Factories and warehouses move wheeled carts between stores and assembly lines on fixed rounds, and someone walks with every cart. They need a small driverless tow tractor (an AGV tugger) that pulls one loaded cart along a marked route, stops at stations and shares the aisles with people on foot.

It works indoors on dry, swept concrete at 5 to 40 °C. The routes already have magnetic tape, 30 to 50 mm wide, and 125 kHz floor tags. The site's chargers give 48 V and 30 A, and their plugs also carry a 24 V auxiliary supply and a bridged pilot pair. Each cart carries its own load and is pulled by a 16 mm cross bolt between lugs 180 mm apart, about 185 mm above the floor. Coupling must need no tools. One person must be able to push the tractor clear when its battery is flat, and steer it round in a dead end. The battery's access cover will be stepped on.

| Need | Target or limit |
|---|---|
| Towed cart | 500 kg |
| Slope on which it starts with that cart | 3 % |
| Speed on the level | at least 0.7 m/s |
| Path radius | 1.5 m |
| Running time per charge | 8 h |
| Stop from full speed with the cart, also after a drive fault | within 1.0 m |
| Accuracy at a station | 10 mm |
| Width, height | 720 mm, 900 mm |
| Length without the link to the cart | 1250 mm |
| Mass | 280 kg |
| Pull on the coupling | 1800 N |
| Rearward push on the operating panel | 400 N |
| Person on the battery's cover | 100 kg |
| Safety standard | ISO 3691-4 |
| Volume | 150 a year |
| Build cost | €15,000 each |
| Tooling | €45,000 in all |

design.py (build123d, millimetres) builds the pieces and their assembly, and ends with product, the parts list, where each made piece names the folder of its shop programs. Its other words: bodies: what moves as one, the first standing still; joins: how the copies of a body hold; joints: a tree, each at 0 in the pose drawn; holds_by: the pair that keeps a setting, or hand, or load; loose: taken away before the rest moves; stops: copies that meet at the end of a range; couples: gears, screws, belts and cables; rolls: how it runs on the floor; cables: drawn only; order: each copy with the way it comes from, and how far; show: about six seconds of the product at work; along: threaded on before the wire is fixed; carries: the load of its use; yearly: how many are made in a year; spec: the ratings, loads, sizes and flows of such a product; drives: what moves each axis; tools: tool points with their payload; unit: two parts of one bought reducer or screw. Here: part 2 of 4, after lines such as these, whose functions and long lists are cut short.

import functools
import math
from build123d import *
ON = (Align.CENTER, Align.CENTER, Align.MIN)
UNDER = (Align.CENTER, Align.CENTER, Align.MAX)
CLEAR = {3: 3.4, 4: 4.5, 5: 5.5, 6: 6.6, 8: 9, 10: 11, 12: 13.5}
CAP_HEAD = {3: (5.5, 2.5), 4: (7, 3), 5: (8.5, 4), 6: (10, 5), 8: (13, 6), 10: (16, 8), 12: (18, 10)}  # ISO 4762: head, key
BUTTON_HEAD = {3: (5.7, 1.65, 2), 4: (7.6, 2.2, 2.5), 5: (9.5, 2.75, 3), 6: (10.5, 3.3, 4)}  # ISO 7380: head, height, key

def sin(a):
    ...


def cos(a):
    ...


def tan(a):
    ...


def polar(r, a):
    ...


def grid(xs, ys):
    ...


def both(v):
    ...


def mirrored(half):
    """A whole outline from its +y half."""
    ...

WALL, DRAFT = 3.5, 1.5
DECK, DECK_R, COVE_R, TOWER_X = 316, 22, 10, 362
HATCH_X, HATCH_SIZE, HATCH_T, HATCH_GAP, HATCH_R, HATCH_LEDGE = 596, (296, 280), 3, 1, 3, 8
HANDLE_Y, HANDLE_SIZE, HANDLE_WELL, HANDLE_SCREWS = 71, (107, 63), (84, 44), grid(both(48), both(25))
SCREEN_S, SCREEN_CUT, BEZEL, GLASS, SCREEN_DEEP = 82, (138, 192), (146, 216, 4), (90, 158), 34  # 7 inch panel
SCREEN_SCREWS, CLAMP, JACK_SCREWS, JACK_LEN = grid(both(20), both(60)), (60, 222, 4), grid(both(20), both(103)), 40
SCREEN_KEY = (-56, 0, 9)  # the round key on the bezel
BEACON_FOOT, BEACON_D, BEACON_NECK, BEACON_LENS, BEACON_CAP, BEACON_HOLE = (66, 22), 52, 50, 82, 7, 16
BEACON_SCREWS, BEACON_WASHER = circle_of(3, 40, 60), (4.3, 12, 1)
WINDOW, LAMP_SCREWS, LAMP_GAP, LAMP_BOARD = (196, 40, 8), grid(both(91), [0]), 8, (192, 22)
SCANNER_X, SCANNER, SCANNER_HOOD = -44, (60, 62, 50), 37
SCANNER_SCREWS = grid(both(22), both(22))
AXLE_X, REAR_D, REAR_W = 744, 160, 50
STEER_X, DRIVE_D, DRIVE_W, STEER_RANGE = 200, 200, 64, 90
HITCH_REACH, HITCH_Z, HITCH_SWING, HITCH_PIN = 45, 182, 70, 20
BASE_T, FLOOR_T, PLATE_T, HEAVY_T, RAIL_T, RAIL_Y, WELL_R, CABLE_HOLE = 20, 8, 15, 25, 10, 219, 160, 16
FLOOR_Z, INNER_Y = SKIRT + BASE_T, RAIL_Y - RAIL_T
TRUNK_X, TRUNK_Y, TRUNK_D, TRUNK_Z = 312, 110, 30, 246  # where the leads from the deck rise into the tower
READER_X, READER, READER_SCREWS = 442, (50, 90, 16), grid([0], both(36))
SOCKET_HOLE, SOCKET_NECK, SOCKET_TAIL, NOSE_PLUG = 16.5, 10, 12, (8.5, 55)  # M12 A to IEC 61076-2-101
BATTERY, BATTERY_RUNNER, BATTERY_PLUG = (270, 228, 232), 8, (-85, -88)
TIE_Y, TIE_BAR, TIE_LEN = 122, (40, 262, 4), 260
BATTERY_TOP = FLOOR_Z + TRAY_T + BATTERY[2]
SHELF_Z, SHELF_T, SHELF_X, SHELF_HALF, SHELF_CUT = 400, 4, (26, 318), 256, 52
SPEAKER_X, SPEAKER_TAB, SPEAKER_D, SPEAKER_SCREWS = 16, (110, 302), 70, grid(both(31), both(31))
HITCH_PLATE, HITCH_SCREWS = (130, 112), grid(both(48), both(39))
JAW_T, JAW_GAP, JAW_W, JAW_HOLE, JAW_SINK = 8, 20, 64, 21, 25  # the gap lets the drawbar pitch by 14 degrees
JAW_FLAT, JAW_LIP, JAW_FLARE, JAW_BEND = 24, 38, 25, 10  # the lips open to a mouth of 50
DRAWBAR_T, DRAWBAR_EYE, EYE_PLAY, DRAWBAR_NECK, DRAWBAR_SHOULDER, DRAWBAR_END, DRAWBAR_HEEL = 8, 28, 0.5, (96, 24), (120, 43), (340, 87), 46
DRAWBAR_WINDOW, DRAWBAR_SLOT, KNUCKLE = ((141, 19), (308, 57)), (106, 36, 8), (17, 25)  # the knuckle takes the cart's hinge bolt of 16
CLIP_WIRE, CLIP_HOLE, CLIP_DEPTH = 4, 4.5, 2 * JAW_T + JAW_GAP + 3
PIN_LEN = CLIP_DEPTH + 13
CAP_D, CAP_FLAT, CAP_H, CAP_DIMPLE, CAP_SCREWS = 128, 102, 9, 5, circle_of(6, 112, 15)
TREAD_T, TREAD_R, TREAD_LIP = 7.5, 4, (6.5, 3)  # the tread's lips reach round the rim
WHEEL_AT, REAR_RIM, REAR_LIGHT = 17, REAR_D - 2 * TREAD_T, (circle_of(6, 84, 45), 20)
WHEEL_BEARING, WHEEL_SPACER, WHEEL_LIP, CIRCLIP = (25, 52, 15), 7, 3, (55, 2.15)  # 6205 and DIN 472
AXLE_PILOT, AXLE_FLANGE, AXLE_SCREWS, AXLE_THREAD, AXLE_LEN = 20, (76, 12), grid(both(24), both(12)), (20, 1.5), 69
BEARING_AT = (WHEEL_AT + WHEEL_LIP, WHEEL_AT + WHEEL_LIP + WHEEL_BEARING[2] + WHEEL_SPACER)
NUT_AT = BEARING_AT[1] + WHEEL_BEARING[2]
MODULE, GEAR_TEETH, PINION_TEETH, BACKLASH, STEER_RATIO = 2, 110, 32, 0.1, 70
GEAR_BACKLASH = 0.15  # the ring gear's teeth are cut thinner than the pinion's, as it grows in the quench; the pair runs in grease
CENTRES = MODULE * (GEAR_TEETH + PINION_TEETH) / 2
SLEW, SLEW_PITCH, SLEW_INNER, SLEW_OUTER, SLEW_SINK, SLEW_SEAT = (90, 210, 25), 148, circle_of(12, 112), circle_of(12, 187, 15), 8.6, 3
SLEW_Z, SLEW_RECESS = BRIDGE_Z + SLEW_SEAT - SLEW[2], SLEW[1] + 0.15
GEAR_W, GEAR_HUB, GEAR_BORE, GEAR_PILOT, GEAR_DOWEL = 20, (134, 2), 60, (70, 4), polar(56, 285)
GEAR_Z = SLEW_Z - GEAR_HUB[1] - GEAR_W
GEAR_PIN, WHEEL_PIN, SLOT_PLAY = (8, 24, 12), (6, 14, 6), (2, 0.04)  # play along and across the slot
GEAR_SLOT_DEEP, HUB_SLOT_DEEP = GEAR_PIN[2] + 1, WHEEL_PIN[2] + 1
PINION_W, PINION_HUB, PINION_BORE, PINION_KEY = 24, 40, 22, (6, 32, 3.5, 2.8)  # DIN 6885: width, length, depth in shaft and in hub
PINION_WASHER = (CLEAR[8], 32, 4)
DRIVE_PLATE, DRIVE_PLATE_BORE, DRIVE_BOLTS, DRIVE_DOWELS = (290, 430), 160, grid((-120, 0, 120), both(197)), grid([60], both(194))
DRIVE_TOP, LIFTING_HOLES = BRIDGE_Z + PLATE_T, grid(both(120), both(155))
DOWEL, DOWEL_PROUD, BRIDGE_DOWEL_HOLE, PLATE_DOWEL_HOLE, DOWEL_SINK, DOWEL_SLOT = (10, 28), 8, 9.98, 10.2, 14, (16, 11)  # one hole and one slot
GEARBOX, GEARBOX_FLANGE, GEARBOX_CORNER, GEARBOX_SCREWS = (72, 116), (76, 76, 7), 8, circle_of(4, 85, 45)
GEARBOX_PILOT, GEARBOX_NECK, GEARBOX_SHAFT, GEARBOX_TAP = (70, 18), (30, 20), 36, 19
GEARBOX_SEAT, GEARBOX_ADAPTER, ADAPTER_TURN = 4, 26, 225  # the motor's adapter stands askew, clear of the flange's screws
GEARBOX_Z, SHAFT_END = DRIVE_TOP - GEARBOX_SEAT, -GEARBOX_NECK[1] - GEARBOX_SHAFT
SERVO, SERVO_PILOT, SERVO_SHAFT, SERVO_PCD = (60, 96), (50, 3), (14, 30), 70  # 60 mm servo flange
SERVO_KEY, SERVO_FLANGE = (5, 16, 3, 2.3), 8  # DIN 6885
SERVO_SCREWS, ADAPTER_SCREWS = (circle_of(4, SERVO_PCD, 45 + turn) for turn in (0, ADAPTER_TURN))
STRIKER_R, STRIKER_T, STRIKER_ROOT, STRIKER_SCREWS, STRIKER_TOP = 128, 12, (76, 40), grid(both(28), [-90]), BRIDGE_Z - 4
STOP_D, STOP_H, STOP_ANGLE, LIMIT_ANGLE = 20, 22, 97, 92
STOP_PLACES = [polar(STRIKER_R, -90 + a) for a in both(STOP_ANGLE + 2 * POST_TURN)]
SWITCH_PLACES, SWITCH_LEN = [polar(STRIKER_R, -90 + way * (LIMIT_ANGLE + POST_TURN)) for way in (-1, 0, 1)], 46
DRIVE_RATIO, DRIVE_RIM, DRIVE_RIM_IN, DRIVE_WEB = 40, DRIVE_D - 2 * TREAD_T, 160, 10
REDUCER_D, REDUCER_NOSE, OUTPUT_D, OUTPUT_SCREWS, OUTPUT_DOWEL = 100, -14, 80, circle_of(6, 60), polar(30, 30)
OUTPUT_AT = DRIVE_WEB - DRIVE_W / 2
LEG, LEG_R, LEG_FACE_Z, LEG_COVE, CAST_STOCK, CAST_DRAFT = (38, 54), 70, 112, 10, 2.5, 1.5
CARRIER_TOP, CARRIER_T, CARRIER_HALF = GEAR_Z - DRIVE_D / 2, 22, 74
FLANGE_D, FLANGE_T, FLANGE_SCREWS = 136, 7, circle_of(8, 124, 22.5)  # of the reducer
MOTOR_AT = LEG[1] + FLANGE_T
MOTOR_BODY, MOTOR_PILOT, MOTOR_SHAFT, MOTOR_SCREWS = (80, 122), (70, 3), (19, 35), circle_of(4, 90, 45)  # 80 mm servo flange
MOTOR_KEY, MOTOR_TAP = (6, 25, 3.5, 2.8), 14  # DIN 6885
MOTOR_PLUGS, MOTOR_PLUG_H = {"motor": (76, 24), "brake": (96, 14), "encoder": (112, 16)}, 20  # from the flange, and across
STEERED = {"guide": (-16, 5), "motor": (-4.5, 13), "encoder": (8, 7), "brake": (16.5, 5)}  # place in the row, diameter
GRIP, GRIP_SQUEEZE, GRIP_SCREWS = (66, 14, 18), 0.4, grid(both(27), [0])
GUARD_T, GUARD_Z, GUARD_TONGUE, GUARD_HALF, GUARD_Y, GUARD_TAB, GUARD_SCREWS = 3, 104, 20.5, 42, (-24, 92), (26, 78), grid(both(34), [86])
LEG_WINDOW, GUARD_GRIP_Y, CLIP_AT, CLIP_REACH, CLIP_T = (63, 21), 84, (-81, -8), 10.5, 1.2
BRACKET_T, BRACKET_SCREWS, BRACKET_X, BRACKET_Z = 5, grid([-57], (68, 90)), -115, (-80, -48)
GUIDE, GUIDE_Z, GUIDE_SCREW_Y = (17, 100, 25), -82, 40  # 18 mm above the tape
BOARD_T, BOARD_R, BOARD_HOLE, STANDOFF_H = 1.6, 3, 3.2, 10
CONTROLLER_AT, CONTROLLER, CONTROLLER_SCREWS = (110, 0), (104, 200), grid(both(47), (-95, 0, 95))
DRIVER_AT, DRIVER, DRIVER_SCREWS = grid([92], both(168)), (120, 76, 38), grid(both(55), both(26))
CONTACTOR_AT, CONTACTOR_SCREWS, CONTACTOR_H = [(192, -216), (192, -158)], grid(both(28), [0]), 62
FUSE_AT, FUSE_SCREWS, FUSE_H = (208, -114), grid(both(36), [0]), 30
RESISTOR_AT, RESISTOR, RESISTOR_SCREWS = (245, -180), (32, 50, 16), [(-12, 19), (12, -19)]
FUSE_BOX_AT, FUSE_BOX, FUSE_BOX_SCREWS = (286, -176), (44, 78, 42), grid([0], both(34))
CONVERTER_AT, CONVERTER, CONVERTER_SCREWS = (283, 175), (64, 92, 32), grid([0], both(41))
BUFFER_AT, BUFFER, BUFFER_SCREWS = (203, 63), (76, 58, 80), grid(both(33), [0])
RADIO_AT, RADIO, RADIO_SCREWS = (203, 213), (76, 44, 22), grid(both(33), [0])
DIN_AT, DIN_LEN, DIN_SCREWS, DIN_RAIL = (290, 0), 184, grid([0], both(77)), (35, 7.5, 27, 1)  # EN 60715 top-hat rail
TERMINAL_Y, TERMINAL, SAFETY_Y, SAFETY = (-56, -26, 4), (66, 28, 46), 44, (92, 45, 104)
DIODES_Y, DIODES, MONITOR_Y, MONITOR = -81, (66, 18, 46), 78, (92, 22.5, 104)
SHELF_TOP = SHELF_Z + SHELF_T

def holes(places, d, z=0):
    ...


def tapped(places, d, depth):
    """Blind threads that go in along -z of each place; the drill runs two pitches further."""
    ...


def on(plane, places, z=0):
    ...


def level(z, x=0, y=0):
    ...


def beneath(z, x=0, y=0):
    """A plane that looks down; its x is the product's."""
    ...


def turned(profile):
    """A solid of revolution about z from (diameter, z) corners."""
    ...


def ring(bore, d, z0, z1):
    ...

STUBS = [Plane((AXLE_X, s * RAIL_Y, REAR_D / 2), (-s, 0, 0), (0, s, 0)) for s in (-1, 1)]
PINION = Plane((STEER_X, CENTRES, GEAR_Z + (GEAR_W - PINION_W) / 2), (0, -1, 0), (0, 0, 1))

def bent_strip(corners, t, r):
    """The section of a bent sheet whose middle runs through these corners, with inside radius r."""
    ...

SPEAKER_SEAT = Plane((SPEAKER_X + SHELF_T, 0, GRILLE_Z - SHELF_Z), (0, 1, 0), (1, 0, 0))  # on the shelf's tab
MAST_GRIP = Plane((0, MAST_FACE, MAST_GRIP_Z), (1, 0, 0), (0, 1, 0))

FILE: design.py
def make_hitch_jaw():
    """Its inner face is z = 0; the lip leads the eye in."""
    z, lip = JAW_T / 2, polar(JAW_LIP, JAW_FLARE)
    with BuildPart() as jaw:
        extrude(Plane.XZ * bent_strip([(-HITCH_REACH, z), (JAW_FLAT, z), (JAW_FLAT + lip[0], z + lip[1])], JAW_T, JAW_BEND), JAW_W / 2, both=True)
        fillet(jaw.edges().filter_by_position(Axis.X, JAW_FLAT + lip[0] - 1, JAW_FLAT + JAW_LIP).filter_by(lambda e: e.length < JAW_W / 2), 10)
        with Locations((0, 0, JAW_T)):
            CounterSinkHole(JAW_HOLE / 2, JAW_SINK / 2, counter_sink_angle=90)
    return jaw.part


def make_hitch_stop():
    """Between the jaws: the eye is pushed home in its pocket, under the pin, and the neck lies flat on a flank at each end of its swing."""
    flank = lambda y: ((abs(y) * cos(HITCH_SWING) - DRAWBAR_NECK[1]) / sin(HITCH_SWING), y)
    half = HITCH_PLATE[0] / 2 - 8
    with BuildPart() as stop:
        with BuildSketch() as outline:
            Polygon(*[(-HITCH_REACH, y) for y in both(half)[::-1]], flank(-half), flank(0), flank(half), align=None)
            fillet(outline.vertices().group_by(Axis.X)[-1], 3)
            Circle(DRAWBAR_EYE + EYE_PLAY, mode=Mode.SUBTRACT)
        extrude(amount=JAW_GAP)
    return stop.part


PIN_WAIST = (20, 6, 24)  # diameter, from, to
HITCH_PIN_TURNED = [(0, -PIN_LEN), (HITCH_PIN - 6, -PIN_LEN), (HITCH_PIN, 5 - PIN_LEN), (HITCH_PIN, 0), (33, 0), (34, 0.5), (34, 31), (28, 34), (0, 34)]


def clip_hole():
    return Plane((HITCH_PIN / 2, 0, -CLIP_DEPTH), z_dir=(1, 0, 0)).location


def make_hitch_pin():
    with BuildPart() as pin:
        add(turned(HITCH_PIN_TURNED))
        add(ring(PIN_WAIST[0], 40, *PIN_WAIST[1:]), mode=Mode.SUBTRACT)  # for the fingers
        with Locations(clip_hole()):
            Cylinder(CLIP_HOLE / 2, 4 * HITCH_PIN, mode=Mode.SUBTRACT)
    return pin.part


def make_drawbar():
    """The A-frame that is hinged to the cart."""
    x, y = DRAWBAR_END
    with BuildPart() as bar:
        with BuildSketch() as outline:
            Polygon(*mirrored([(0, DRAWBAR_NECK[1]), DRAWBAR_NECK, DRAWBAR_SHOULDER, (x - DRAWBAR_HEEL, y), (x, y)]), align=None)
            fillet(outline.vertices().filter_by_position(Axis.X, 1, x - 1), 12)
            Circle(DRAWBAR_EYE)
            with BuildSketch(mode=Mode.SUBTRACT) as window:
                Polygon(*mirrored(list(DRAWBAR_WINDOW)), align=None)
                fillet(window.vertices(), 6)
            with Locations((DRAWBAR_SLOT[0], 0)):
                SlotOverall(*DRAWBAR_SLOT[1:], mode=Mode.SUBTRACT)
        extrude(amount=DRAWBAR_T)
        holes([(0, 0)], JAW_HOLE)
    return bar.part


def make_drawbar_knuckle():
    """A tube across the drawbar's end, so that the bar follows the floor's slopes."""
    return ring(*KNUCKLE, *both(DRAWBAR_END[1]))


# ==== Rear wheels
JOURNAL, AXLE_RELIEF = WHEEL_BEARING[0] - 0.02, (AXLE_THREAD[0] - 2.4, NUT_AT - 2.5, NUT_AT)
STUB_AXLE = [(0, 1 - RAIL_T), (AXLE_PILOT - 1, 1 - RAIL_T), (AXLE_PILOT - 0.03, 1.5 - RAIL_T), (AXLE_PILOT - 0.03, 0), (AXLE_FLANGE[0] - 1, 0), (AXLE_FLANGE[0], 0.5),
             (AXLE_FLANGE[0], AXLE_FLANGE[1] - 0.5), (AXLE_FLANGE[0] - 1, AXLE_FLANGE[1]), (32, AXLE_FLANGE[1]), (32, BEARING_AT[0]), (JOURNAL, BEARING_AT[0]),
             (JOURNAL, AXLE_RELIEF[1] - 0.5), (JOURNAL - 1, AXLE_RELIEF[1]), (AXLE_THREAD[0], AXLE_RELIEF[1]), (AXLE_THREAD[0], AXLE_LEN - 1), (AXLE_THREAD[0] - 2, AXLE_LEN), (0, AXLE_LEN)]


def make_stub_axle():
    with BuildPart() as axle:
        add(turned(STUB_AXLE))
        add(ring(AXLE_RELIEF[0], 30, *AXLE_RELIEF[1:]), mode=Mode.SUBTRACT)
        holes(AXLE_SCREWS, 10)
    return axle.part


HUB_SEAT, CIRCLIP_AT = WHEEL_BEARING[1] - 0.02, NUT_AT - WHEEL_AT


def rim(d, width):
    """A hub's outside, with a step on each side for the tread's lips."""
    step, deep = d - 2 * TREAD_LIP[0], TREAD_LIP[1]
    return [(step, 0), (step, deep), (d, deep), (d, width - deep), (step, width - deep), (step, width)]


REAR_HUB = [(46, 0), *rim(REAR_RIM, REAR_W), (HUB_SEAT + 1, REAR_W), (HUB_SEAT, REAR_W - 0.5), (HUB_SEAT, WHEEL_LIP), (46, WHEEL_LIP)]


def make_rear_hub():
    with BuildPart() as hub:
        add(turned(REAR_HUB))
        add(ring(40, CIRCLIP[0], CIRCLIP_AT, CIRCLIP_AT + CIRCLIP[1]), mode=Mode.SUBTRACT)
        holes(*REAR_LIGHT)
        tapped(on(level(REAR_W), CAP_SCREWS), 4, 10)
    return hub.part


def tread(bore, d, width):
    """Polyurethane, moulded on its hub."""
    with BuildPart() as tyre:
        add(turned([*rim(bore, width), (d, width), (d, 0)]))
        fillet(tyre.edges().filter_by(GeomType.CIRCLE).group_by(SortBy.RADIUS)[-1], TREAD_R)
    return tyre.part


def make_rear_tread():
    return tread(REAR_RIM, REAR_D, REAR_W)


SPACER = [(WHEEL_BEARING[0] + 0.2, 0), (32, 0), (32, WHEEL_SPACER), (WHEEL_BEARING[0] + 0.2, WHEEL_SPACER)]


def make_wheel_spacer():
    return turned(SPACER)


CAP_SEAT = 2
HUB_CAP = [(0, 4), (42, 4), (42, -3), (HUB_SEAT - 1, -3), (HUB_SEAT - 0.1, -2.5), (HUB_SEAT - 0.1, 0), (CAP_D, 0), (CAP_D, CAP_SEAT + 0.5), (CAP_FLAT, CAP_H), (CAP_DIMPLE, CAP_H), (0, CAP_H - CAP_DIMPLE / 2 / tan(59))]


def make_hub_cap():
    with BuildPart() as cap:
        add(turned(HUB_CAP))
        with Locations(*on(level(CAP_H), CAP_SCREWS)):
            CounterBoreHole(CLEAR[4] / 2, 4, CAP_H - CAP_SEAT)
    return cap.part


# ==== Steering
def gear_outline(teeth, backlash):
    """Involute teeth of 20 degrees, the first on +x."""
    pitch = MODULE * teeth / 2
    base, root, tip = pitch * cos(20), pitch - 1.25 * MODULE, pitch + MODULE
    involute = lambda r: math.degrees(math.sqrt(r * r - base * base) / base - math.acos(base / r))
    half = lambda r: 90 / teeth - math.degrees(backlash / 2 / pitch) + involute(pitch) - involute(max(r, base))
    low = max(root, base)
    edges = []
    for k in range(teeth):
        a = k * 360 / teeth
        for s in (-1, 1):
            edges.append(Edge.make_three_point_arc(*[polar(r, a + s * half(r)) for r in (low, (low + tip) / 2, tip)]))
            if low > root:
                edges.append(Edge.make_line(polar(root, a + s * half(low)), polar(low, a + s * half(low))))
        edges.append(Edge.make_line(polar(tip, a - half(tip)), polar(tip, a + half(tip))))
        edges.append(Edge.make_line(polar(root, a + half(low)), polar(root, a + 360 / teeth - half(low))))
    return Face(Wire(edges))


GEAR_D, PINION_D = MODULE * (GEAR_TEETH + 2), MODULE * (PINION_TEETH + 2)
GEAR_HUB_TOP = GEAR_W + GEAR_HUB[1]
GEAR_BLANK = [(GEAR_BORE + 2, -GEAR_PILOT[1]), (GEAR_PILOT[0] - 1, -GEAR_PILOT[1]), (GEAR_PILOT[0] - 0.03, 0.5 - GEAR_PILOT[1]), (GEAR_PILOT[0] - 0.03, 0), (GEAR_D, 0), (GEAR_D, GEAR_W),
              (GEAR_HUB[0], GEAR_W), (GEAR_HUB[0], GEAR_HUB_TOP), (SLEW[0] - 0.03, GEAR_HUB_TOP), (SLEW[0] - 0.03, GEAR_HUB_TOP + 3.5), (SLEW[0] - 1, GEAR_HUB_TOP + 4),
              (GEAR_BORE + 2, GEAR_HUB_TOP + 4), (GEAR_BORE, GEAR_HUB_TOP + 3), (GEAR_BORE, 1 - GEAR_PILOT[1])]


def dowel_slot(place, pin, z=0):
    """It points at the axis."""
    with BuildSketch(level(z, *place)) as slot:
        SlotOverall(*(pin[0] + play for play in SLOT_PLAY), rotation=math.degrees(math.atan2(place[1], place[0])))
    return slot.sketch


def make_ring_gear():
    with BuildPart() as gear:
        extrude(gear_outline(GEAR_TEETH, GEAR_BACKLASH), GEAR_W, dir=(0, 0, 1))
        add(turned([(min(d, GEAR_D - 20), z) for d, z in GEAR_BLANK]))
        holes([(0, 0)], GEAR_BORE)
        add(turned([(0, -GEAR_PILOT[1]), GEAR_BLANK[0], GEAR_BLANK[-1], (0, GEAR_BLANK[-1][1])]), mode=Mode.SUBTRACT)
        holes(SLEW_INNER, CLEAR[8])
        extrude(dowel_slot(GEAR_DOWEL, GEAR_PIN), GEAR_SLOT_DEEP, mode=Mode.SUBTRACT)
        holes(STRIKER_SCREWS, 8)
    return gear.part


def keyway(bore, key, length, z=0):
    """Through a hub, on +x."""
    with Locations((0, 0, z)):
        Box(bore / 2 + key[3], key[0], length, align=(Align.MIN, Align.CENTER, Align.MIN), mode=Mode.SUBTRACT)


def key_seat(d, key, z):
    """Where a key lies in a shaft, on +x: its floor, looking out, with x along the shaft."""
    return Plane((d / 2 - key[2], 0, z), (0, 0, 1), (1, 0, 0))


def key_slot(d, key, z):
    with BuildSketch(key_seat(d, key, z)) as slot:
        SlotOverall(key[1], key[0])
    extrude(slot.sketch, key[0], mode=Mode.SUBTRACT)


PINION_LEN = GEARBOX_Z - GEARBOX_NECK[1] - PINION.origin.Z
PINION_BOSS = [(PINION_BORE, PINION_LEN - 1), (PINION_BORE + 2, PINION_LEN), (PINION_HUB - 2, PINION_LEN), (PINION_HUB, PINION_LEN - 1), (PINION_HUB, PINION_W + 2), (PINION_HUB + 4, PINION_W), (PINION_BORE, PINION_W)]


def make_pinion():
    """Its hub bears on the shoulder of the reducer's shaft."""
    with BuildPart() as pinion:
        extrude(gear_outline(PINION_TEETH, BACKLASH), PINION_W, dir=(0, 0, 1))
        add(turned(PINION_BOSS))
        holes([(0, 0)], PINION_BORE)
        keyway(PINION_BORE, PINION_KEY, PINION_LEN)
    return pinion.part


def make_pinion_washer():
    return ring(*PINION_WASHER[:2], 0, PINION_WASHER[2])


GEARBOX_HOLES = [(x, CENTRES + y) for x, y in GEARBOX_SCREWS]
PLATE_WAYS = grid([TRUNK_X - STEER_X], both(TRUNK_Y))


def gearbox_seat():
    with BuildSketch(level(PLATE_T, 0, CENTRES)) as seat:
        RectangleRounded(*(v + 2 for v in GEARBOX_FLANGE[:2]), GEARBOX_CORNER + 1)
    return seat.sketch


def make_drive_plate():
    """The slewing ring sits in a recess under it, the steering reducer in one on top."""
    with BuildPart() as plate:
        with BuildSketch():
            RectangleRounded(*DRIVE_PLATE, 12)
            with Locations(DRIVE_DOWELS[1]):
                SlotOverall(*DOWEL_SLOT, rotation=90, mode=Mode.SUBTRACT)
        extrude(amount=PLATE_T)
        holes([(0, 0)], DRIVE_PLATE_BORE)
        holes(PLATE_WAYS, TRUNK_D)
        holes(DRIVE_BOLTS, CLEAR[12])
        with Locations(beneath(0, *DRIVE_DOWELS[0])):
            CounterSinkHole(PLATE_DOWEL_HOLE / 2, DOWEL_SINK / 2, counter_sink_angle=90)
        holes(SLEW_OUTER, CLEAR[8])
        holes(STOP_PLACES, CLEAR[10])
        holes(SWITCH_PLACES, 12)
        holes(LIFTING_HOLES, 8)  # for the hoist's eye bolts
        Cylinder(SLEW_RECESS / 2, SLEW_SEAT, align=ON, mode=Mode.SUBTRACT)
        extrude(gearbox_seat(), -GEARBOX_SEAT, mode=Mode.SUBTRACT)
        holes([(0, CENTRES)], GEARBOX_PILOT[0])
        holes(GEARBOX_HOLES, 6)
    return plate.part


def make_striker():
    """Under the ring gear; carries the post that passes the switches and meets the stops. Its origin is on the steering axis."""
    root, half = STRIKER_ROOT
    tip = STRIKER_R + STOP_D / 2 + 3
    with BuildPart() as striker:
        with BuildSketch() as outline:
            Polygon((-half, -root), (-half, -root - 28), (-STOP_D / 2 - 3, -tip), (STOP_D / 2 + 3, -tip), (half, -root - 28), (half, -root), align=None)
            fillet(outline.vertices(), 8)
        extrude(amount=STRIKER_T)
        holes(STRIKER_SCREWS, CLEAR[8])
        holes([(0, -STRIKER_R)], CLEAR[10])
    return striker.part


STRIKER_POST, STRIKER_TAP = [(0, 0), (STOP_D, 0), (STOP_D, STRIKER_TOP - GEAR_Z - 0.5), (STOP_D - 1, STRIKER_TOP - GEAR_Z), (0, STRIKER_TOP - GEAR_Z)], 21


def make_striker_post():
    with BuildPart() as post:
        add(turned(STRIKER_POST))
        tapped([beneath(0).location], 10, STRIKER_TAP)
    return post.part


STEERING_STOP = [(10, 0), (STOP_D - 2, 0), (STOP_D, 1), (STOP_D, STOP_H), (10, STOP_H)]


def make_steering_stop():
    return turned(STEERING_STOP)


PARTING = (LEG[0] + LEG[1] + CAST_STOCK) / 2


@functools.cache
def carrier_casting():
    """Ductile iron, parted through the leg, with stock on the leg's outer face, the top and the bore. Its origin is the wheel's middle."""
    y0, y1, low = LEG[0], LEG[1] + CAST_STOCK, -LEG_R - 10
    under = lambda y: (y, CARRIER_TOP - CARRIER_T + abs(y - PARTING) * tan(CAST_DRAFT))
    over = lambda y: (y, CARRIER_TOP + CAST_STOCK + (PARTING + CARRIER_HALF - abs(y - PARTING)) * tan(CAST_DRAFT))
    with BuildSketch(Plane.XZ.offset(-PARTING)) as front:
        with BuildLine():
            arc = ThreePointArc((-LEG_R, 0), (0, -LEG_R), (LEG_R, 0))
            Polyline(arc @ 1, (LEG_R, 2 * CARRIER_TOP), (-LEG_R, 2 * CARRIER_TOP), arc @ 0)
        make_face()
        Circle(REDUCER_D / 2 - CAST_STOCK - 1, mode=Mode.SUBTRACT)
    with BuildPart() as casting:
        with BuildSketch(Plane.YZ) as side:
            Polygon((y0, low), (y1, low), under(y1), under(CARRIER_HALF), over(CARRIER_HALF), over(PARTING), over(-CARRIER_HALF), under(-CARRIER_HALF), under(y0), align=None)
            fillet(side.vertices().sort_by_distance(under(y0))[0], LEG_COVE)
            fillet(side.vertices().sort_by_distance(under(y1))[0], LEG_COVE / 2)
        extrude(amount=CARRIER_HALF, both=True)
        extrude(front.sketch, 2 * CARRIER_HALF, both=True, taper=CAST_DRAFT, mode=Mode.INTERSECT)
        with BuildSketch(level(low)) as above:
            Rectangle(2 * CARRIER_HALF, 2 * CARRIER_HALF + 0.2)
            fillet(above.vertices().group_by(Axis.Y)[0], 55)
        extrude(amount=2 * CARRIER_TOP, mode=Mode.INTERSECT)
    return casting.part


LEG_FACE = Plane((0, LEG[1], 0), (1, 0, 0), (0, 1, 0))  # its -y is up
CARRIER_BORE_DEEP, CARRIER_TAP, LEG_WINDOW_Z = CARRIER_T + 8, 14, GUARD_Z - 1 + LEG_WINDOW[1] / 2
LEG_TAPS = {5: FLANGE_SCREWS + [(x, -z) for x, z in GUARD_SCREWS], 6: [(x, -z) for x, z in BRACKET_SCREWS]}


def make_wheel_carrier():
    with BuildPart() as carrier:
        add(carrier_casting())
        split(bisect_by=level(CARRIER_TOP), keep=Keep.BOTTOM)
        with Locations((0, LEG[1], LEG_FACE_Z)):  # the face for reducer, cable guard and sensor bracket
            Box(200, 20, 200, align=(Align.CENTER, Align.MIN, Align.MAX), mode=Mode.SUBTRACT)
        for d, places in {REDUCER_D: [(0, 0)], **LEG_TAPS}.items():
            with Locations(*on(LEG_FACE, places)):
                Cylinder(d / 2, 56, mode=Mode.SUBTRACT)
        with BuildSketch(LEG_FACE):  # the cables' window
            with Locations((0, -LEG_WINDOW_Z)):
                SlotOverall(*LEG_WINDOW)
        extrude(amount=LEG[1] - LEG[0] + LEG_COVE, both=True, mode=Mode.SUBTRACT)
        with Locations((0, 0, CARRIER_TOP)):
            Cylinder(GEAR_PILOT[0] / 2, CARRIER_BORE_DEEP, align=UNDER, mode=Mode.SUBTRACT)
            with Locations(GEAR_DOWEL):
                Cylinder(3.99, 13, align=UNDER, mode=Mode.SUBTRACT)
        tapped(on(level(CARRIER_TOP), SLEW_INNER), 8, CARRIER_TAP)
    return carrier.part


GUARD_GRIP = level(GUARD_Z + GUARD_T, 0, GUARD_GRIP_Y)


def make_cable_guard():
    """Two tabs are screwed to the leg; the tongue reaches through its window, between the cables and the tyre. Its origin is the wheel's middle."""
    y, z, edge = LEG[1] + GUARD_T / 2, GUARD_Z + GUARD_T / 2, LEG[1] + 3 * GUARD_T
    with BuildPart() as guard:
        with BuildSketch(level(GUARD_Z)) as outline:
            half = [(GUARD_TONGUE, GUARD_Y[0]), (GUARD_TONGUE, edge), (GUARD_HALF, edge), (GUARD_HALF, GUARD_Y[1])]
            Polygon(*half, *[(-u, v) for u, v in half[::-1]], align=None)
            fillet(outline.vertices().filter_by(lambda v: abs(v.Y - edge) > 1), 6)
        extrude(amount=GUARD_T)
        for way in (-1, 1):
            extrude(Plane.YZ.offset(way * GUARD_TAB[0]) * bent_strip([(edge + 1, z), (y, z), (y, GUARD_TAB[1])], GUARD_T, GUARD_T), GUARD_HALF - GUARD_TAB[0], dir=(way, 0, 0))
        with Locations(*on(LEG_FACE, [(u, -v) for u, v in GUARD_SCREWS])):
            Cylinder(CLEAR[5] / 2, 3 * GUARD_T, mode=Mode.SUBTRACT)
        with Locations(*on(GUARD_GRIP, GRIP_SCREWS)):
            Hole(2)
    return guard.part


GUIDE_CLIP = Plane((CLIP_AT[0], LEG[1] + BRACKET_T, CLIP_AT[1]), (1, 0, 0), (0, 1, 0))
GUIDE_SCREWS = [Plane((BRACKET_X, y, GUIDE_Z + GUIDE[2] / 2), z_dir=(-1, 0, 0)).location for y in both(GUIDE_SCREW_Y)]


def make_sensor_bracket():
    """Aluminium, so that it doesn't bend the tape's field; the slots set the sensor's height. Its origin is the wheel's middle."""
    y, x, edge = LEG[1] + BRACKET_T / 2, BRACKET_X + BRACKET_T / 2, BRACKET_X + 17
    with BuildPart() as bracket:
        with BuildSketch(Plane.XZ.offset(-LEG[1])) as arm:
            Polygon((-46, 102), (-70, 102), (edge, 20), (edge, BRACKET_Z[0]), (-74, BRACKET_Z[0]), (-74, 22), (-46, 60), align=None)
            fillet(arm.vertices().filter_by(lambda v: v.Y > BRACKET_Z[0] + 1), 6)
            with Locations(*BRACKET_SCREWS):
                SlotOverall(CLEAR[6] + 6, CLEAR[6], rotation=90, mode=Mode.SUBTRACT)
            with Locations(CLIP_AT):
                Circle(2, mode=Mode.SUBTRACT)
        extrude(amount=-BRACKET_T)
        extrude(level(BRACKET_Z[0]) * bent_strip([(edge + 1, y), (x, y), (x, -GUIDE[1] / 2)], BRACKET_T, 1.5 * BRACKET_T), BRACKET_Z[1] - BRACKET_Z[0], dir=(0, 0, 1))
        with Locations(*GUIDE_SCREWS):
            Cylinder(CLEAR[4] / 2, 3 * BRACKET_T, mode=Mode.SUBTRACT)
    return bracket.part


# ==== Traction
DRIVE_HUB = [(30, 0), *rim(DRIVE_RIM, DRIVE_W), (DRIVE_RIM_IN + 2, DRIVE_W), (DRIVE_RIM_IN, DRIVE_W - 1), (DRIVE_RIM_IN, DRIVE_WEB + 3),
             (OUTPUT_D + 1, DRIVE_WEB + 3), (OUTPUT_D, DRIVE_WEB + 2.5), (OUTPUT_D, DRIVE_WEB), (30, DRIVE_WEB)]


def make_drive_hub():
    with BuildPart() as hub:
        add(turned(DRIVE_HUB))
        holes(OUTPUT_SCREWS, CLEAR[8])
        extrude(dowel_slot(OUTPUT_DOWEL, WHEEL_PIN, DRIVE_WEB), -HUB_SLOT_DEEP, mode=Mode.SUBTRACT)
    return hub.part


def make_drive_tread():
    return tread(DRIVE_RIM, DRIVE_D, DRIVE_W)


# ==== Boards
def board(size, screws):
    with BuildPart() as pcb:
        with BuildSketch():
            RectangleRounded(*size, BOARD_R)
        extrude(amount=BOARD_T)
        holes(screws, BOARD_HOLE)
    return pcb.part


def make_controller_board():
    return board(CONTROLLER, CONTROLLER_SCREWS)


def make_lamp_board():
    return board(LAMP_BOARD, LAMP_SCREWS)


# ==== Bought: fasteners and bearings
def hexagon(across, z0, z1, mode=Mode.ADD):
    with BuildSketch(level(z0), mode=Mode.PRIVATE) as outline:
        RegularPolygon(across / 2, 6, major_radius=False)
    extrude(outline.sketch, z1 - z0, mode=mode)


def shank(d, length):
    tip = min(0.12 * d, 0.6)
    return [(0, -length), (d - 2 * tip, -length), (d, tip - length), (d, 0)]


@functools.cache
def make_cap_screw(d, length):
    head, key = CAP_HEAD[d]
    with BuildPart() as screw:
        add(turned([*shank(d, length), (head, 0), (head, 0.9 * d), (head - 0.18 * d, d), (0, d)]))
        hexagon(key, 0.45 * d, d, Mode.SUBTRACT)
    return screw.part


@functools.cache
def make_button_screw(d, length):
    head, high, key = BUTTON_HEAD[d]
    with BuildPart() as screw:
        with BuildSketch(Plane.XZ):
            with BuildLine():
                side = Polyline(*[(w / 2, z) for w, z in shank(d, length)], (head / 2, 0), (head / 2, 0.15 * high))
                dome = RadiusArc(side @ 1, (0.2 * head, high), -0.6 * head)
                Polyline(dome @ 1, (0, high), side @ 0)
            make_face()
        revolve(axis=Axis.Z)
        hexagon(key, 0.4 * high, high, Mode.SUBTRACT)
    return screw.part

@functools.cache
def make_jack_screw():
    """ISO 4017: threaded up to its head."""
    with BuildPart() as screw:
        add(turned([*shank(4, JACK_LEN), (0, 0)]))
        hexagon(7, 0, 2.8)
    return screw.part


@functools.cache
def make_nut(d, across, high, collar=0):
    corner = across / cos(30)
    edge = min(0.4 * (corner - across), 0.2 * high)
    with BuildPart() as nut:
        hexagon(across, 0, high)
        add(turned([(d, 0), (across, 0), (corner + 0.1, edge), (corner + 0.1, high - edge), (across, high), (d, high)]), mode=Mode.INTERSECT)
        if collar:
            add(turned([(d, high), (0.94 * across, high), (0.8 * across, high + collar), (d, high + collar)]))
    return nut.part


AXLE_NUT = (32, 6.5, 9.6)  # outside, height of the thread and with the nylon ring


def make_axle_nut():
    (d, thread_h, high), bore = AXLE_NUT, AXLE_THREAD[0]
    with BuildPart() as nut:
        add(turned([(bore, 0), (d - 1, 0), (d, 0.5), (d, thread_h), (d - 4.5, thread_h), (d - 4.5, high - 1), (d - 6.5, high), (bore, high)]))
        with PolarLocations(d / 2, 4):
            Box(4, 4, high, align=ON, mode=Mode.SUBTRACT)
    return nut.part


@functools.cache
def make_pin(d, length):
    return turned([(0, 0), (d - 1.2, 0), (d, 0.6), (d, length - 0.6), (d - 1.2, length), (0, length)])


@functools.cache
def make_key(key):
    with BuildPart() as part:
        with BuildSketch():
            SlotOverall(key[1], key[0])
        extrude(amount=key[0])
    return part.part


def race(bearing):
    return bearing[0] + 0.32 * (bearing[1] - bearing[0])


@functools.cache
def make_inner_ring(bearing):
    bore, _, w = bearing
    return turned([(bore + 0.6, 0), (race(bearing), 0), (race(bearing), w), (bore + 0.6, w), (bore, w - 0.3), (bore, 0.3)])


@functools.cache
def make_outer_ring(bearing):
    """With its balls and seals, which lie 0.3 inside the faces."""
    _, d, w = bearing
    inner, lip = race(bearing) + 0.1, d - (race(bearing) - bearing[0])
    return turned([(inner, 0.3), (lip, 0.3), (lip, 0), (d - 0.6, 0), (d, 0.3), (d, w - 0.3), (d - 0.6, w), (lip, w), (lip, w - 0.3), (inner, w - 0.3)])


def make_circlip():
    """DIN 472, 52 x 2."""
    with BuildPart() as clip:
        with BuildSketch():
            Circle(CIRCLIP[0] / 2)
            with Locations((0, -1)):
                Circle(CIRCLIP[0] / 2 - 3.8, mode=Mode.SUBTRACT)
            with Locations((0, -23.8)):
                Rectangle(17, 4.5)
                Rectangle(7.6, 12, mode=Mode.SUBTRACT)
            with Locations(*grid(both(6.2), [-23.8])):
                Circle(1.25, mode=Mode.SUBTRACT)
        extrude(amount=2)
    return clip.part


def make_r_clip():
    grip, loop, bend, y = (HITCH_PIN + CLIP_WIRE) / 2 + 0.05, 2.4 * CLIP_WIRE, 2 * CLIP_WIRE, 3.2 * CLIP_WIRE
    x = math.sqrt((grip + bend) ** 2 - y ** 2)
    back = -x - math.sqrt((bend + loop) ** 2 - (y - loop) ** 2)
    f, g, tip = loop / (loop + bend), grip / (grip + bend), 34
    with BuildPart() as clip:
        with BuildLine() as wire:
            Line((tip, 0), (back, 0))
            a = TangentArc((back, 0), (back + f * (-x - back), loop + f * (y - loop)), tangent=(-1, 0))
            b = TangentArc(a @ 1, (-g * x, g * y), tangent=a % 1)
            c = TangentArc(b @ 1, (g * x, g * y), tangent=b % 1)
            TangentArc(c @ 1, (x + 0.77 * bend, y - 0.64 * bend), tangent=c % 1)
        with BuildSketch(Plane((tip, 0, 0), z_dir=(-1, 0, 0))):
            Circle(CLIP_WIRE / 2)
        sweep(path=wire.line)
    return clip.part


@functools.cache
def make_grommet(hole, panel):
    bore, lip = hole - 6, hole + 5
    return turned([(bore, -3), (hole - 1, -3), (hole + 1.5, 0), (hole, 0), (hole, panel), (lip, panel), (lip, panel + 2), (bore, panel + 2)])


@functools.cache
def make_sleeve(bore, d, length):
    return ring(bore, d, 0, length)


def make_cable_clip():
    """A P-clip; its origin is under the screw."""
    d = STEERED["guide"][1]
    with BuildPart() as clip:
        with BuildSketch(Plane.XZ):
            with Locations((-CLIP_REACH, 0)):
                Rectangle(CLIP_REACH + 5, 2 * CLIP_T, align=Align.MIN)
            with Locations((-CLIP_REACH, CLIP_T + d / 2)):
                Circle(d / 2 + CLIP_T)
                Circle(d / 2, mode=Mode.SUBTRACT)
        extrude(amount=5, both=True)
        holes([(0, 0)], 4.4)
    return clip.part


def make_tie_rod():
    return turned([*shank(8, TIE_LEN), (0, 0)])


def make_standoff():
    with BuildPart() as post:
        hexagon(5.5, 0, STANDOFF_H)
        Cylinder(1.5, 6, align=UNDER)
        with Locations((0, 0, STANDOFF_H)):
            Cylinder(1.5, 7, align=UNDER, mode=Mode.SUBTRACT)
    return post.part


# ==== Bought: drives
def slew_track(gap):
    """The V in which the crossed rollers run."""
    h, c = 7, SLEW[2] / 2
    return [(SLEW_PITCH + gap, 0), (SLEW_PITCH + gap, c - h), (SLEW_PITCH + gap + 2 * h, c), (SLEW_PITCH + gap, c + h), (SLEW_PITCH + gap, SLEW[2])]


def make_slew_outer():
    with BuildPart() as part:
        add(turned([*slew_track(0.2), (SLEW[1] - 2, SLEW[2]), (SLEW[1], SLEW[2] - 1), (SLEW[1], 1), (SLEW[1] - 2, 0)]))
        holes(SLEW_OUTER, 8)
    return part.part


def make_slew_inner():
    with BuildPart() as part:
        add(turned([*slew_track(0), (SLEW[0] + 2, SLEW[2]), (SLEW[0], SLEW[2] - 1), (SLEW[0], 1), (SLEW[0] + 2, 0)]))
        with Locations(*on(level(SLEW[2]), SLEW_INNER)):
            CounterBoreHole(CLEAR[8] / 2, 7, SLEW_SINK)
    return part.part


PLANET_D, PLANETS = 62, (16, 79)  # what turns with the steering reducer's output


def make_gearbox_case():
    (d, high), (pilot, nose), neck = GEARBOX, GEARBOX_PILOT, GEARBOX_NECK[0] + 0.2
    barrel = high - GEARBOX_ADAPTER
    with BuildPart() as case:
        add(turned([(0, -nose), (pilot - 2, -nose), (pilot - 0.03, 1 - nose), (pilot - 0.03, 0), (d, 0), (d, barrel), (0, barrel)]))
        block(GEARBOX_FLANGE, GEARBOX_CORNER)
        holes(GEARBOX_SCREWS, CLEAR[6])
        with BuildSketch(level(barrel)):
            RectangleRounded(SERVO[0] + 2, SERVO[0] + 2, 6, rotation=ADAPTER_TURN)
        extrude(amount=GEARBOX_ADAPTER)
        add(turned([(0, -nose), (neck, -nose), (neck, PLANETS[0]), *grid([PLANET_D], PLANETS), (30, PLANETS[1]), (30, high - 3.5), (SERVO_PILOT[0], high - 3.5), (SERVO_PILOT[0], high), (0, high)]), mode=Mode.SUBTRACT)
        tapped(on(level(high), ADAPTER_SCREWS), 5, 11)
    return case.part


def make_gearbox_output():
    (neck, shoulder), end = GEARBOX_NECK, SHAFT_END
    with BuildPart() as shaft:
        add(turned([(0, end), (PINION_BORE - 1, end), (PINION_BORE - 0.02, end + 0.5), (PINION_BORE - 0.02, -shoulder), (neck, -shoulder), (neck, PLANETS[0] + 0.1),
                    (PLANET_D - 0.2, PLANETS[0] + 0.1), (PLANET_D - 0.2, PLANETS[1] - 1), (0, PLANETS[1] - 1)]))
        key_slot(PINION_BORE, PINION_KEY, end + GEARBOX_SHAFT / 2)
        tapped([beneath(end).location], 8, GEARBOX_TAP)
    return shaft.part


def make_gearbox_input():
    start, sun = GEARBOX[1] - SERVO_SHAFT[1], PLANETS[1] - 0.8
    with BuildPart() as hub:
        add(turned([(0, sun), (29.8, sun), (29.8, GEARBOX[1] - 5), (SERVO_SHAFT[0], GEARBOX[1] - 5), (SERVO_SHAFT[0], start), (0, start)]))
        keyway(SERVO_SHAFT[0], SERVO_KEY, SERVO_SHAFT[1], start)
    return hub.part


SERVO_PLUGS = {"power": (SERVO[0] / 2 + 6, -9, SERVO[1] - 30), "encoder": (SERVO[0] / 2 + 6, 9, SERVO[1] - 6)}


def servo_rotor(body, shaft, play):
    """What turns inside a servo's case, from its face inward."""
    side, high = body
    return [(shaft[0] + 1 + play, -4), (shaft[0] + 1 + play, 14 - play), (side / 2 + play, 14 - play), (side / 2 + play, high - 34 + play), (12 + play, high - 34 + play), (12 + play, high - 11 + play), (0, high - 11 + play)]


def servo_case(body, pilot, shaft, screws, d):
    side, high = body
    relief = side - 2 * screws[0][0] + 2.5
    with BuildPart() as case:
        block((side, side, high), 5)
        with Locations(*on(level(SERVO_FLANGE), screws)):
            Box(relief, relief, high, align=ON, mode=Mode.SUBTRACT)
        Cylinder(pilot[0] / 2 - 0.02, pilot[1], align=UNDER)
        holes(screws, CLEAR[d])
        add(turned([(0, -4), *servo_rotor(body, shaft, 0.1)]), mode=Mode.SUBTRACT)
    return case.part


def servo_key_at(shaft, key):
    return 3 + key[1] / 2 - shaft[1]


def servo_shaft(body, end, key):
    d, length = end
    with BuildPart() as shaft:
        add(turned([(0, -length), (d - 1, -length), (d, 0.5 - length), (d, -4), *servo_rotor(body, end, 0)]))
        key_slot(d, key, servo_key_at(end, key))
    return shaft.part


def make_steering_motor_case():
    with BuildPart() as case:
        add(servo_case(SERVO, SERVO_PILOT, SERVO_SHAFT, SERVO_SCREWS, 5))
        with Locations(*SERVO_PLUGS.values()):
            Box(12, 14, 16, align=UNDER)
    return case.part


def make_traction_motor_case():
    """With the brake and the encoder in its rear end, and a keyed plug for each lead."""
    with BuildPart() as case:
        add(servo_case(MOTOR_BODY, MOTOR_PILOT, MOTOR_SHAFT, MOTOR_SCREWS, 6))
        for name, (z, d) in MOTOR_PLUGS.items():
            with Locations(Plane((STEERED[name][0], -MOTOR_BODY[0] / 2, z), z_dir=(0, -1, 0))):
                add(turned([(0, 0), (d - 3, 0), (d - 3, 4), (d, 4), (d, MOTOR_PLUG_H - 5), (d - 4, MOTOR_PLUG_H), (0, MOTOR_PLUG_H)]))
    return case.part


def make_proximity_switch():
    return turned([(0, 0), (12, 0), (12, SWITCH_LEN - 6), (9, SWITCH_LEN - 6), (7, SWITCH_LEN), (0, SWITCH_LEN)])


SUN_D = 32


def make_reducer_case():
    pocket = MOTOR_AT - MOTOR_PILOT[1] - 0.5
    with BuildPart() as case:
        add(turned([(OUTPUT_D + 0.1, REDUCER_NOSE), (REDUCER_D - 2, REDUCER_NOSE), (REDUCER_D - 0.03, REDUCER_NOSE + 1), (REDUCER_D - 0.03, LEG[1]), (FLANGE_D, LEG[1]), (FLANGE_D, MOTOR_AT),
                    (MOTOR_PILOT[0], MOTOR_AT), (MOTOR_PILOT[0], pocket), (SUN_D + 0.2, pocket), (SUN_D + 0.2, 40), (OUTPUT_D + 8.1, 40), (OUTPUT_D + 8.1, 0), (OUTPUT_D + 0.1, 0)]))
        holes(FLANGE_SCREWS, CLEAR[5])
        tapped(on(level(MOTOR_AT), MOTOR_SCREWS), 6, MOTOR_TAP)
    return case.part


def make_reducer_output():
    """The planet carrier, with the flange for the wheel; it runs in the case's two bearings."""
    with BuildPart() as flange:
        add(turned([(0, OUTPUT_AT), (OUTPUT_D - 1, OUTPUT_AT), (OUTPUT_D - 0.03, OUTPUT_AT + 0.5), (OUTPUT_D - 0.03, 0.05), (OUTPUT_D + 8, 0.05), (OUTPUT_D + 8, 39.95), (SUN_D + 0.2, 39.95), (SUN_D + 0.2, 19.8), (0, 19.8)]))
        tapped([Pos(x, y) * beneath(OUTPUT_AT).location for x, y in OUTPUT_SCREWS], 8, 14)
        with Locations((*OUTPUT_DOWEL, OUTPUT_AT)):
            Cylinder(WHEEL_PIN[0] / 2, WHEEL_PIN[1] - WHEEL_PIN[2], align=ON, mode=Mode.SUBTRACT)  # H7, for the m6 dowel
    return flange.part


def make_reducer_input():
    d, start = MOTOR_SHAFT[0], MOTOR_AT - MOTOR_SHAFT[1]
    with BuildPart() as sun:
        add(turned([(0, 20), (SUN_D, 20), (SUN_D, MOTOR_AT - 5), (d, MOTOR_AT - 5), (d, start), (0, start)]))
        keyway(d, MOTOR_KEY, MOTOR_SHAFT[1], start)
    return sun.part


# ==== Bought: on the console, the deck and the bumper
def block(size, r=2, z=0, at=(0, 0), mode=Mode.ADD):
    with BuildSketch(level(z, *at), mode=Mode.PRIVATE) as outline:
        RectangleRounded(*size[:2], r)
    extrude(outline.sketch, size[2], mode=mode)


def make_screen_case():
    with BuildPart() as case:
        block(BEZEL, 6)
        fillet(case.edges().group_by(Axis.Z)[-1], 2)
        block((SCREEN_CUT[0] - 1, SCREEN_CUT[1] - 1, SCREEN_DEEP), 4, -SCREEN_DEEP)
        block((*GLASS, 1.5), 2, BEZEL[2] - 1.5, (6, 0), Mode.SUBTRACT)
        with Locations((*SCREEN_KEY[:2], BEZEL[2])):
            Cone(SCREEN_KEY[2] / 2, SCREEN_KEY[2] / 2 - 1, 1.5, align=ON)
        tapped(on(beneath(-SCREEN_DEEP), SCREEN_SCREWS), 4, 10)
    return case.part


def make_screen_glass():
    with BuildPart() as glass:
        block((*GLASS, 1), 2, BEZEL[2] - 1.5, (6, 0))
    return glass.part


LABEL_T, STOP_DEEP, STOP_TRAVEL, BUTTON_DEEP = 0.6, 44, 4, 32


def make_stop_body():
    return turned([(0, -STOP_DEEP), (19, -STOP_DEEP), (19, -20), (22, -20), (22, 0), (27, 0), (27, 9), (25, 10), (25, 15), (14, 15), (14, 1), (0, 1)])


def make_stop_head():
    with BuildPart() as head:
        add(turned([(0, 1 + STOP_TRAVEL), (13.8, 1 + STOP_TRAVEL), (13.8, 19.5), (27.2, 19.5), (27.2, 12), (31, 12), (33, 21), (40, 22), (40, 26.5), (28, 28), (0, 28)]))
        fillet(head.edges().filter_by(GeomType.CIRCLE).group_by(SortBy.RADIUS)[-1], 1.5)
    return head.part


@functools.cache
def make_button_body(d, bezel):
    return turned([(0, -BUTTON_DEEP), (d - 3, -BUTTON_DEEP), (d - 3, -18), (d, -18), (d, 0), (bezel, 0), (bezel, 1), (bezel - 2, 2), (bezel - 7, 2), (bezel - 7, 0.5), (0, 0.5)])


@functools.cache
def make_button_cap(bezel):
    return turned([(0, 0.5), (bezel - 7.4, 0.5), (bezel - 7.4, 2), (bezel / 2, 2.4), (0, 2.4)])


def make_beacon_base():
    (d, high), neck = BEACON_FOOT, BEACON_D + 1
    with BuildPart() as base:
        add(turned([(0, 0), (d, 0), (d, high), (neck, high), (neck, BEACON_NECK), (0, BEACON_NECK)]))
        fillet(base.edges().filter_by(GeomType.CIRCLE).group_by(SortBy.RADIUS)[-1].sort_by(Axis.Z)[-1], 6)
        tapped(on(beneath(0), BEACON_SCREWS), 4, 12)
    return base.part


def make_beacon_lens():
    return ring(BEACON_D - 5, BEACON_D, 0, BEACON_LENS)


def make_beacon_cap():
    return turned([(0, 0), (BEACON_D + 1, 0), (BEACON_D + 1, BEACON_CAP - 2), (BEACON_D - 4, BEACON_CAP), (0, BEACON_CAP)])


HANDLE_T, HANDLE_DEEP = 1.5, 10


def make_handle_dish():
    with BuildPart() as dish:
        block((*HANDLE_SIZE, HANDLE_T), 3)
        block((HANDLE_WELL[0] + 3, HANDLE_WELL[1] + 3, HANDLE_DEEP + HANDLE_T), 5.5, -HANDLE_DEEP - HANDLE_T)
        block((*HANDLE_WELL, 2 * HANDLE_DEEP), 4, -HANDLE_DEEP, mode=Mode.SUBTRACT)
        holes(HANDLE_SCREWS, CLEAR[3])
    return dish.part


def make_handle_bail():
    x, y, r = HANDLE_WELL[0] / 2, HANDLE_WELL[1] / 2 - 8, 3.5
    with BuildPart() as bail:
        with BuildLine(level(-r)) as path:
            FilletPolyline((-x, y), (8 - x, y), (8 - x, -y + 8), (x - 8, -y + 8), (x - 8, y), (x, y), radius=5)
        with BuildSketch(Plane((-x, y, -r), z_dir=(1, 0, 0))):
            Circle(r)
        sweep(path=path.line)
    return bail.part


def make_scanner_body():
    with BuildPart() as body:
        block(SCANNER, 8)
        fillet(body.edges().group_by(Axis.Z)[-1], 3)
        with Locations((-SCANNER[0] / 2, 0, SCANNER[2] / 2 + 2)):
            Box(1.2, 40, 34, mode=Mode.SUBTRACT)
        tapped(on(beneath(0), SCANNER_SCREWS), 4, 8)
    return body.part


def make_scanner_panel():
    with BuildPart() as panel:
        with Locations((0.3 - SCANNER[0] / 2, 0, SCANNER[2] / 2 + 2)):
            Box(0.6, 40, 34)
            Box(0.6, 22, 20, mode=Mode.SUBTRACT)
    return panel.part


def make_scanner_hood():
    return turned([(0, 0), (56, 0), (56, 4), (44, 5), (50, SCANNER_HOOD - 3), (48, SCANNER_HOOD), (0, SCANNER_HOOD)])


def make_nose_socket():
    return turned([(0, -SOCKET_TAIL), (12, -SOCKET_TAIL), (12, -3), (20, -3), (20, 0), (16, 0), (16, SOCKET_NECK), (12, SOCKET_NECK), (12, 1), (0, 1)])


def make_nose_plug():
    """Its origin is the socket's mouth."""
    neck, length = NOSE_PLUG
    return turned([(0, -neck), (12, -neck), (12, 0), (20, 0), (20, 15), (17, 15), (17, 17), (20, 17), (20, 36), (13, length - neck), (0, length - neck)])


def make_edge_plug():
    """Ring, body and gland nut. The edge's lead comes with a bare end, passes the band and the grommet, and only then goes into this plug's screw terminals."""
    neck, length = NOSE_PLUG
    return turned([(0, -neck), (12, -neck), (12, 0), (20, 0), (20, 5.5), (19, 5.5), (19, length - neck - 10), (17.4, length - neck - 10), (17.4, length - neck), (0, length - neck)])


# ==== Bought: supply and controls
def make_battery():
    length, width, high = BATTERY
    with BuildPart() as pack:
        block((length, width, high - BATTERY_RUNNER), 6, BATTERY_RUNNER)
        for y in both(width / 2 - 25):
            block((length - 20, 24, BATTERY_RUNNER), 4, 0, (0, y))
        for x in both(70):  # hand holds
            block((36, 110, 22), 8, high - 22, (x, 20), Mode.SUBTRACT)
            with Locations((x, 20, high - 5)):
                Cylinder(4, 112, rotation=(90, 0, 0))
        block((30, 37, 16), 2, high, BATTERY_PLUG)
        with Locations((BATTERY_PLUG[0] - 15, BATTERY_PLUG[1], high + 8)):
            Box(30, 31, 10, mode=Mode.SUBTRACT)
    return pack.part


PLUG_LEN = 32


def make_battery_plug():
    """Its origin is the socket's mouth; it points to +x."""
    with BuildPart() as plug:
        Box(PLUG_LEN, 37, 15, align=(Align.MAX, Align.CENTER, Align.CENTER))
        Box(14, 31.04, 10.04, align=(Align.MIN, Align.CENTER, Align.CENTER))
    return plug.part


def make_driver():
    length, width, high = DRIVER
    with BuildPart() as unit:
        block((length, width, 3), 4)
        block((length - 22, width - 4, high - 3), 3, 3)
        for x in both(38):  # plug-in terminal strips
            block((14, width - 10, 8), 1, high, (x, 0))
        with Locations((0, 0, high)), GridLocations(8, 1, 6, 1):
            Box(3, width - 20, 4, mode=Mode.SUBTRACT)
        holes(DRIVER_SCREWS, CLEAR[4])
    return unit.part


def studs(places, z):
    with Locations(*on(level(z), places)):
        Cylinder(6, 8, align=UNDER)


def make_contactor():
    with BuildPart() as unit:
        block((68, 46, 3), 10)
        Cylinder(22, CONTACTOR_H - 8, align=ON)
        studs(grid(both(11), [0]), CONTACTOR_H)
        holes(CONTACTOR_SCREWS, CLEAR[4])
    return unit.part


def make_fuse():
    with BuildPart() as unit:
        block((84, 30, 3), 6)
        block((60, 28, FUSE_H - 8), 4)
        studs(grid(both(22), [0]), FUSE_H)
        holes(FUSE_SCREWS, CLEAR[4])
    return unit.part


def make_resistor():
    with BuildPart() as unit:
        block((*RESISTOR[:2], 3), 3)
        block((15, *RESISTOR[1:]), 2)
        holes(RESISTOR_SCREWS, CLEAR[4])
    return unit.part


def make_fuse_box():
    length, width, high = FUSE_BOX
    with BuildPart() as unit:
        block((length, width, 3), 4)
        block((length, width - 20, high - 8), 4)
        studs([(-12, -18), (-12, 18), (12, 18)], high)
        holes(FUSE_BOX_SCREWS, CLEAR[4])
    return unit.part


def make_buffer_battery():
    length, width, high = BUFFER
    with BuildPart() as unit:
        block((length, width, 3), 4)
        block((length - 20, width, high), 3)
        holes(BUFFER_SCREWS, CLEAR[4])
    return unit.part


def make_converter():
    length, width, high = CONVERTER
    with BuildPart() as unit:
        block((length, width, 3), 4)
        block((length, width - 20, high), 3)
        with Locations((0, 0, high)), GridLocations(7, 1, 8, 1):
            Box(3, width - 50, 16, mode=Mode.SUBTRACT)
        holes(CONVERTER_SCREWS, CLEAR[4])
    return unit.part


def make_radio():
    length, width, high = RADIO
    with BuildPart() as unit:
        block((length, width, 3), 4)
        block((length - 20, width, high), 3)
        with Locations((16, 0, high)):
            add(turned([(0, 0), (10, 0), (10, 24), (8, 26), (6, 85), (0, 86)]))  # antenna
        holes(RADIO_SCREWS, CLEAR[4])
    return unit.part


def make_din_rail():
    wide, high, hat, t = DIN_RAIL
    with BuildPart() as rail:
        with BuildSketch(Plane.XZ):
            half = [(hat / 2, 0), (hat / 2, high - t), (wide / 2, high - t), (wide / 2, high), (hat / 2 - t, high), (hat / 2 - t, t)]
            Polygon(*half, *[(-x, z) for x, z in half[::-1]], align=None)
        extrude(amount=DIN_LEN / 2, both=True)
        holes(DIN_SCREWS, CLEAR[4])
    return rail.part


def rail_unit(size):
    """Clips over the rail's flanges."""
    wide, high, _, t = DIN_RAIL
    with BuildPart() as unit:
        block((*size[:2], size[2] - 3), 1, 3)
        with Locations((0, 0, high)):
            Box(wide, 2 * size[1], t, align=UNDER, mode=Mode.SUBTRACT)
            Box(wide - 1.4, 2 * size[1], high, align=UNDER, mode=Mode.SUBTRACT)
    return unit.part


def make_terminal_block():
    return rail_unit(TERMINAL)


def make_diode_module():
    return rail_unit(DIODES)


def safety_unit(size):
    with BuildPart() as unit:
        add(rail_unit(size))
        with Locations(*on(level(size[2]), grid(both(size[0] / 2), [0]))):  # steps for the terminals
            Box(48, 2 * size[1], 40, mode=Mode.SUBTRACT)
    return unit.part


def make_safety_controller():
    return safety_unit(SAFETY)


def make_speed_monitor():
    return safety_unit(MONITOR)


ISOLATOR_DEEP, CHARGER_DEEP, PUSH_DEEP, KEY_OUT = 48, 34, 45, 25  # the keys' bows and the cap's knob stand outside the shell


def make_isolator():
    with BuildPart() as unit:
        add(turned([(0, 8 - ISOLATOR_DEEP), (50, 8 - ISOLATOR_DEEP), (50, -SHELF_T), (24, -SHELF_T), (24, 12), (12, 12), (12, 0), (0, 0)]))
        studs(grid(both(12), [0]), 8 - ISOLATOR_DEEP)
    return unit.part


def make_isolator_key():
    with BuildPart() as key:
        Cylinder(5.9, KEY_OUT + 2, align=ON)
        block((9, 44, 14), 4, KEY_OUT)
    return key.part


def make_push_switch():
    return turned([(0, -PUSH_DEEP), (20, -PUSH_DEEP), (20, -20), (22, -20), (22, 0), (30, 0), (30, 6), (26, 9), (6, 9), (6, -6), (0, -6)])


def make_push_key():
    with BuildPart() as key:
        with Locations((0, 0, -6)):
            Cylinder(2.95, KEY_OUT + 8, align=ON)
        block((7, 22, 17), 3, KEY_OUT)
    return key.part


def make_charge_socket():
    return turned([(0, -CHARGER_DEEP), (21, -CHARGER_DEEP), (21, -18), (24, -18), (24, 0), (36, 0), (36, 3), (28, 4), (28, 12), (22, 12), (22, 2), (0, 2)])


def make_charge_cap():
    return turned([(0, 4), (22.04, 4), (22.04, 12), (30, 12), (30, 15), (14, 16), (14, KEY_OUT), (22, KEY_OUT + 2), (22, KEY_OUT + 6), (0, KEY_OUT + 6)])


def make_speaker():
    """It faces -z."""
    with BuildPart() as speaker:
        block((78, 78, 2), 8)
        add(turned([(0, 0), (72, 0), (72, 3), (40, 18), (48, 18), (48, 32), (0, 34)]))
        add(turned([(0, 0), (68, 0), (20, 14), (0, 11)]), mode=Mode.SUBTRACT)
        holes(SPEAKER_SCREWS, CLEAR[4])
    return speaker.part


def make_guide_sensor():
    with BuildPart() as sensor:
        block(GUIDE, 2)
        with Locations(*[Plane((0, y, GUIDE[2] / 2), z_dir=(1, 0, 0)) for y in both(GUIDE_SCREW_Y)]):
            Hole(CLEAR[4] / 2)
    return sensor.part


def make_tag_reader():
    """It hangs from z = 0."""
    with BuildPart() as reader:
        block(READER, 6)
        with Locations(*on(level(READER[2]), READER_SCREWS)):
            CounterBoreHole(CLEAR[5] / 2, 5, 6)
    return reader.part


# ==== Places
WHEELS = [stub.offset(WHEEL_AT) for stub in STUBS]
HUB_FACES = [wheel.offset(REAR_W) for wheel in WHEELS]
CARRIER = level(DRIVE_D / 2, STEER_X)
STEERING_REDUCER = Plane((STEER_X, CENTRES, GEARBOX_Z), PINION.x_dir, (0, 0, 1))
STEERING_MOTOR = Plane(STEERING_REDUCER.offset(GEARBOX[1]).location * Rot(0, 0, ADAPTER_TURN))
STRIKER = level(GEAR_Z - STRIKER_T, STEER_X)
MAST = level(SHELF_TOP, STEER_X)
GRIPS = [Plane(CARRIER.location * GUARD_GRIP.location), Plane(MAST.location * MAST_GRIP.location)]
SWITCH_Z, PCB_Z, PIN_Z, HATCH_Z, READER_Z = STRIKER_TOP + 2, SHELF_TOP + STANDOFF_H, JAW_GAP / 2 + JAW_T, DECK - WALL, FLOOR_Z - FLOOR_T
PLUG_AT = (HATCH_X + BATTERY_PLUG[0] - 15, BATTERY_PLUG[1], BATTERY_TOP + 8)
HANDLES = [level(HATCH_Z + HATCH_T, HATCH_X, y) for y in both(HANDLE_Y)]
SPEAKER = Plane(Pos(0, 0, SHELF_Z) * SPEAKER_SEAT.location)
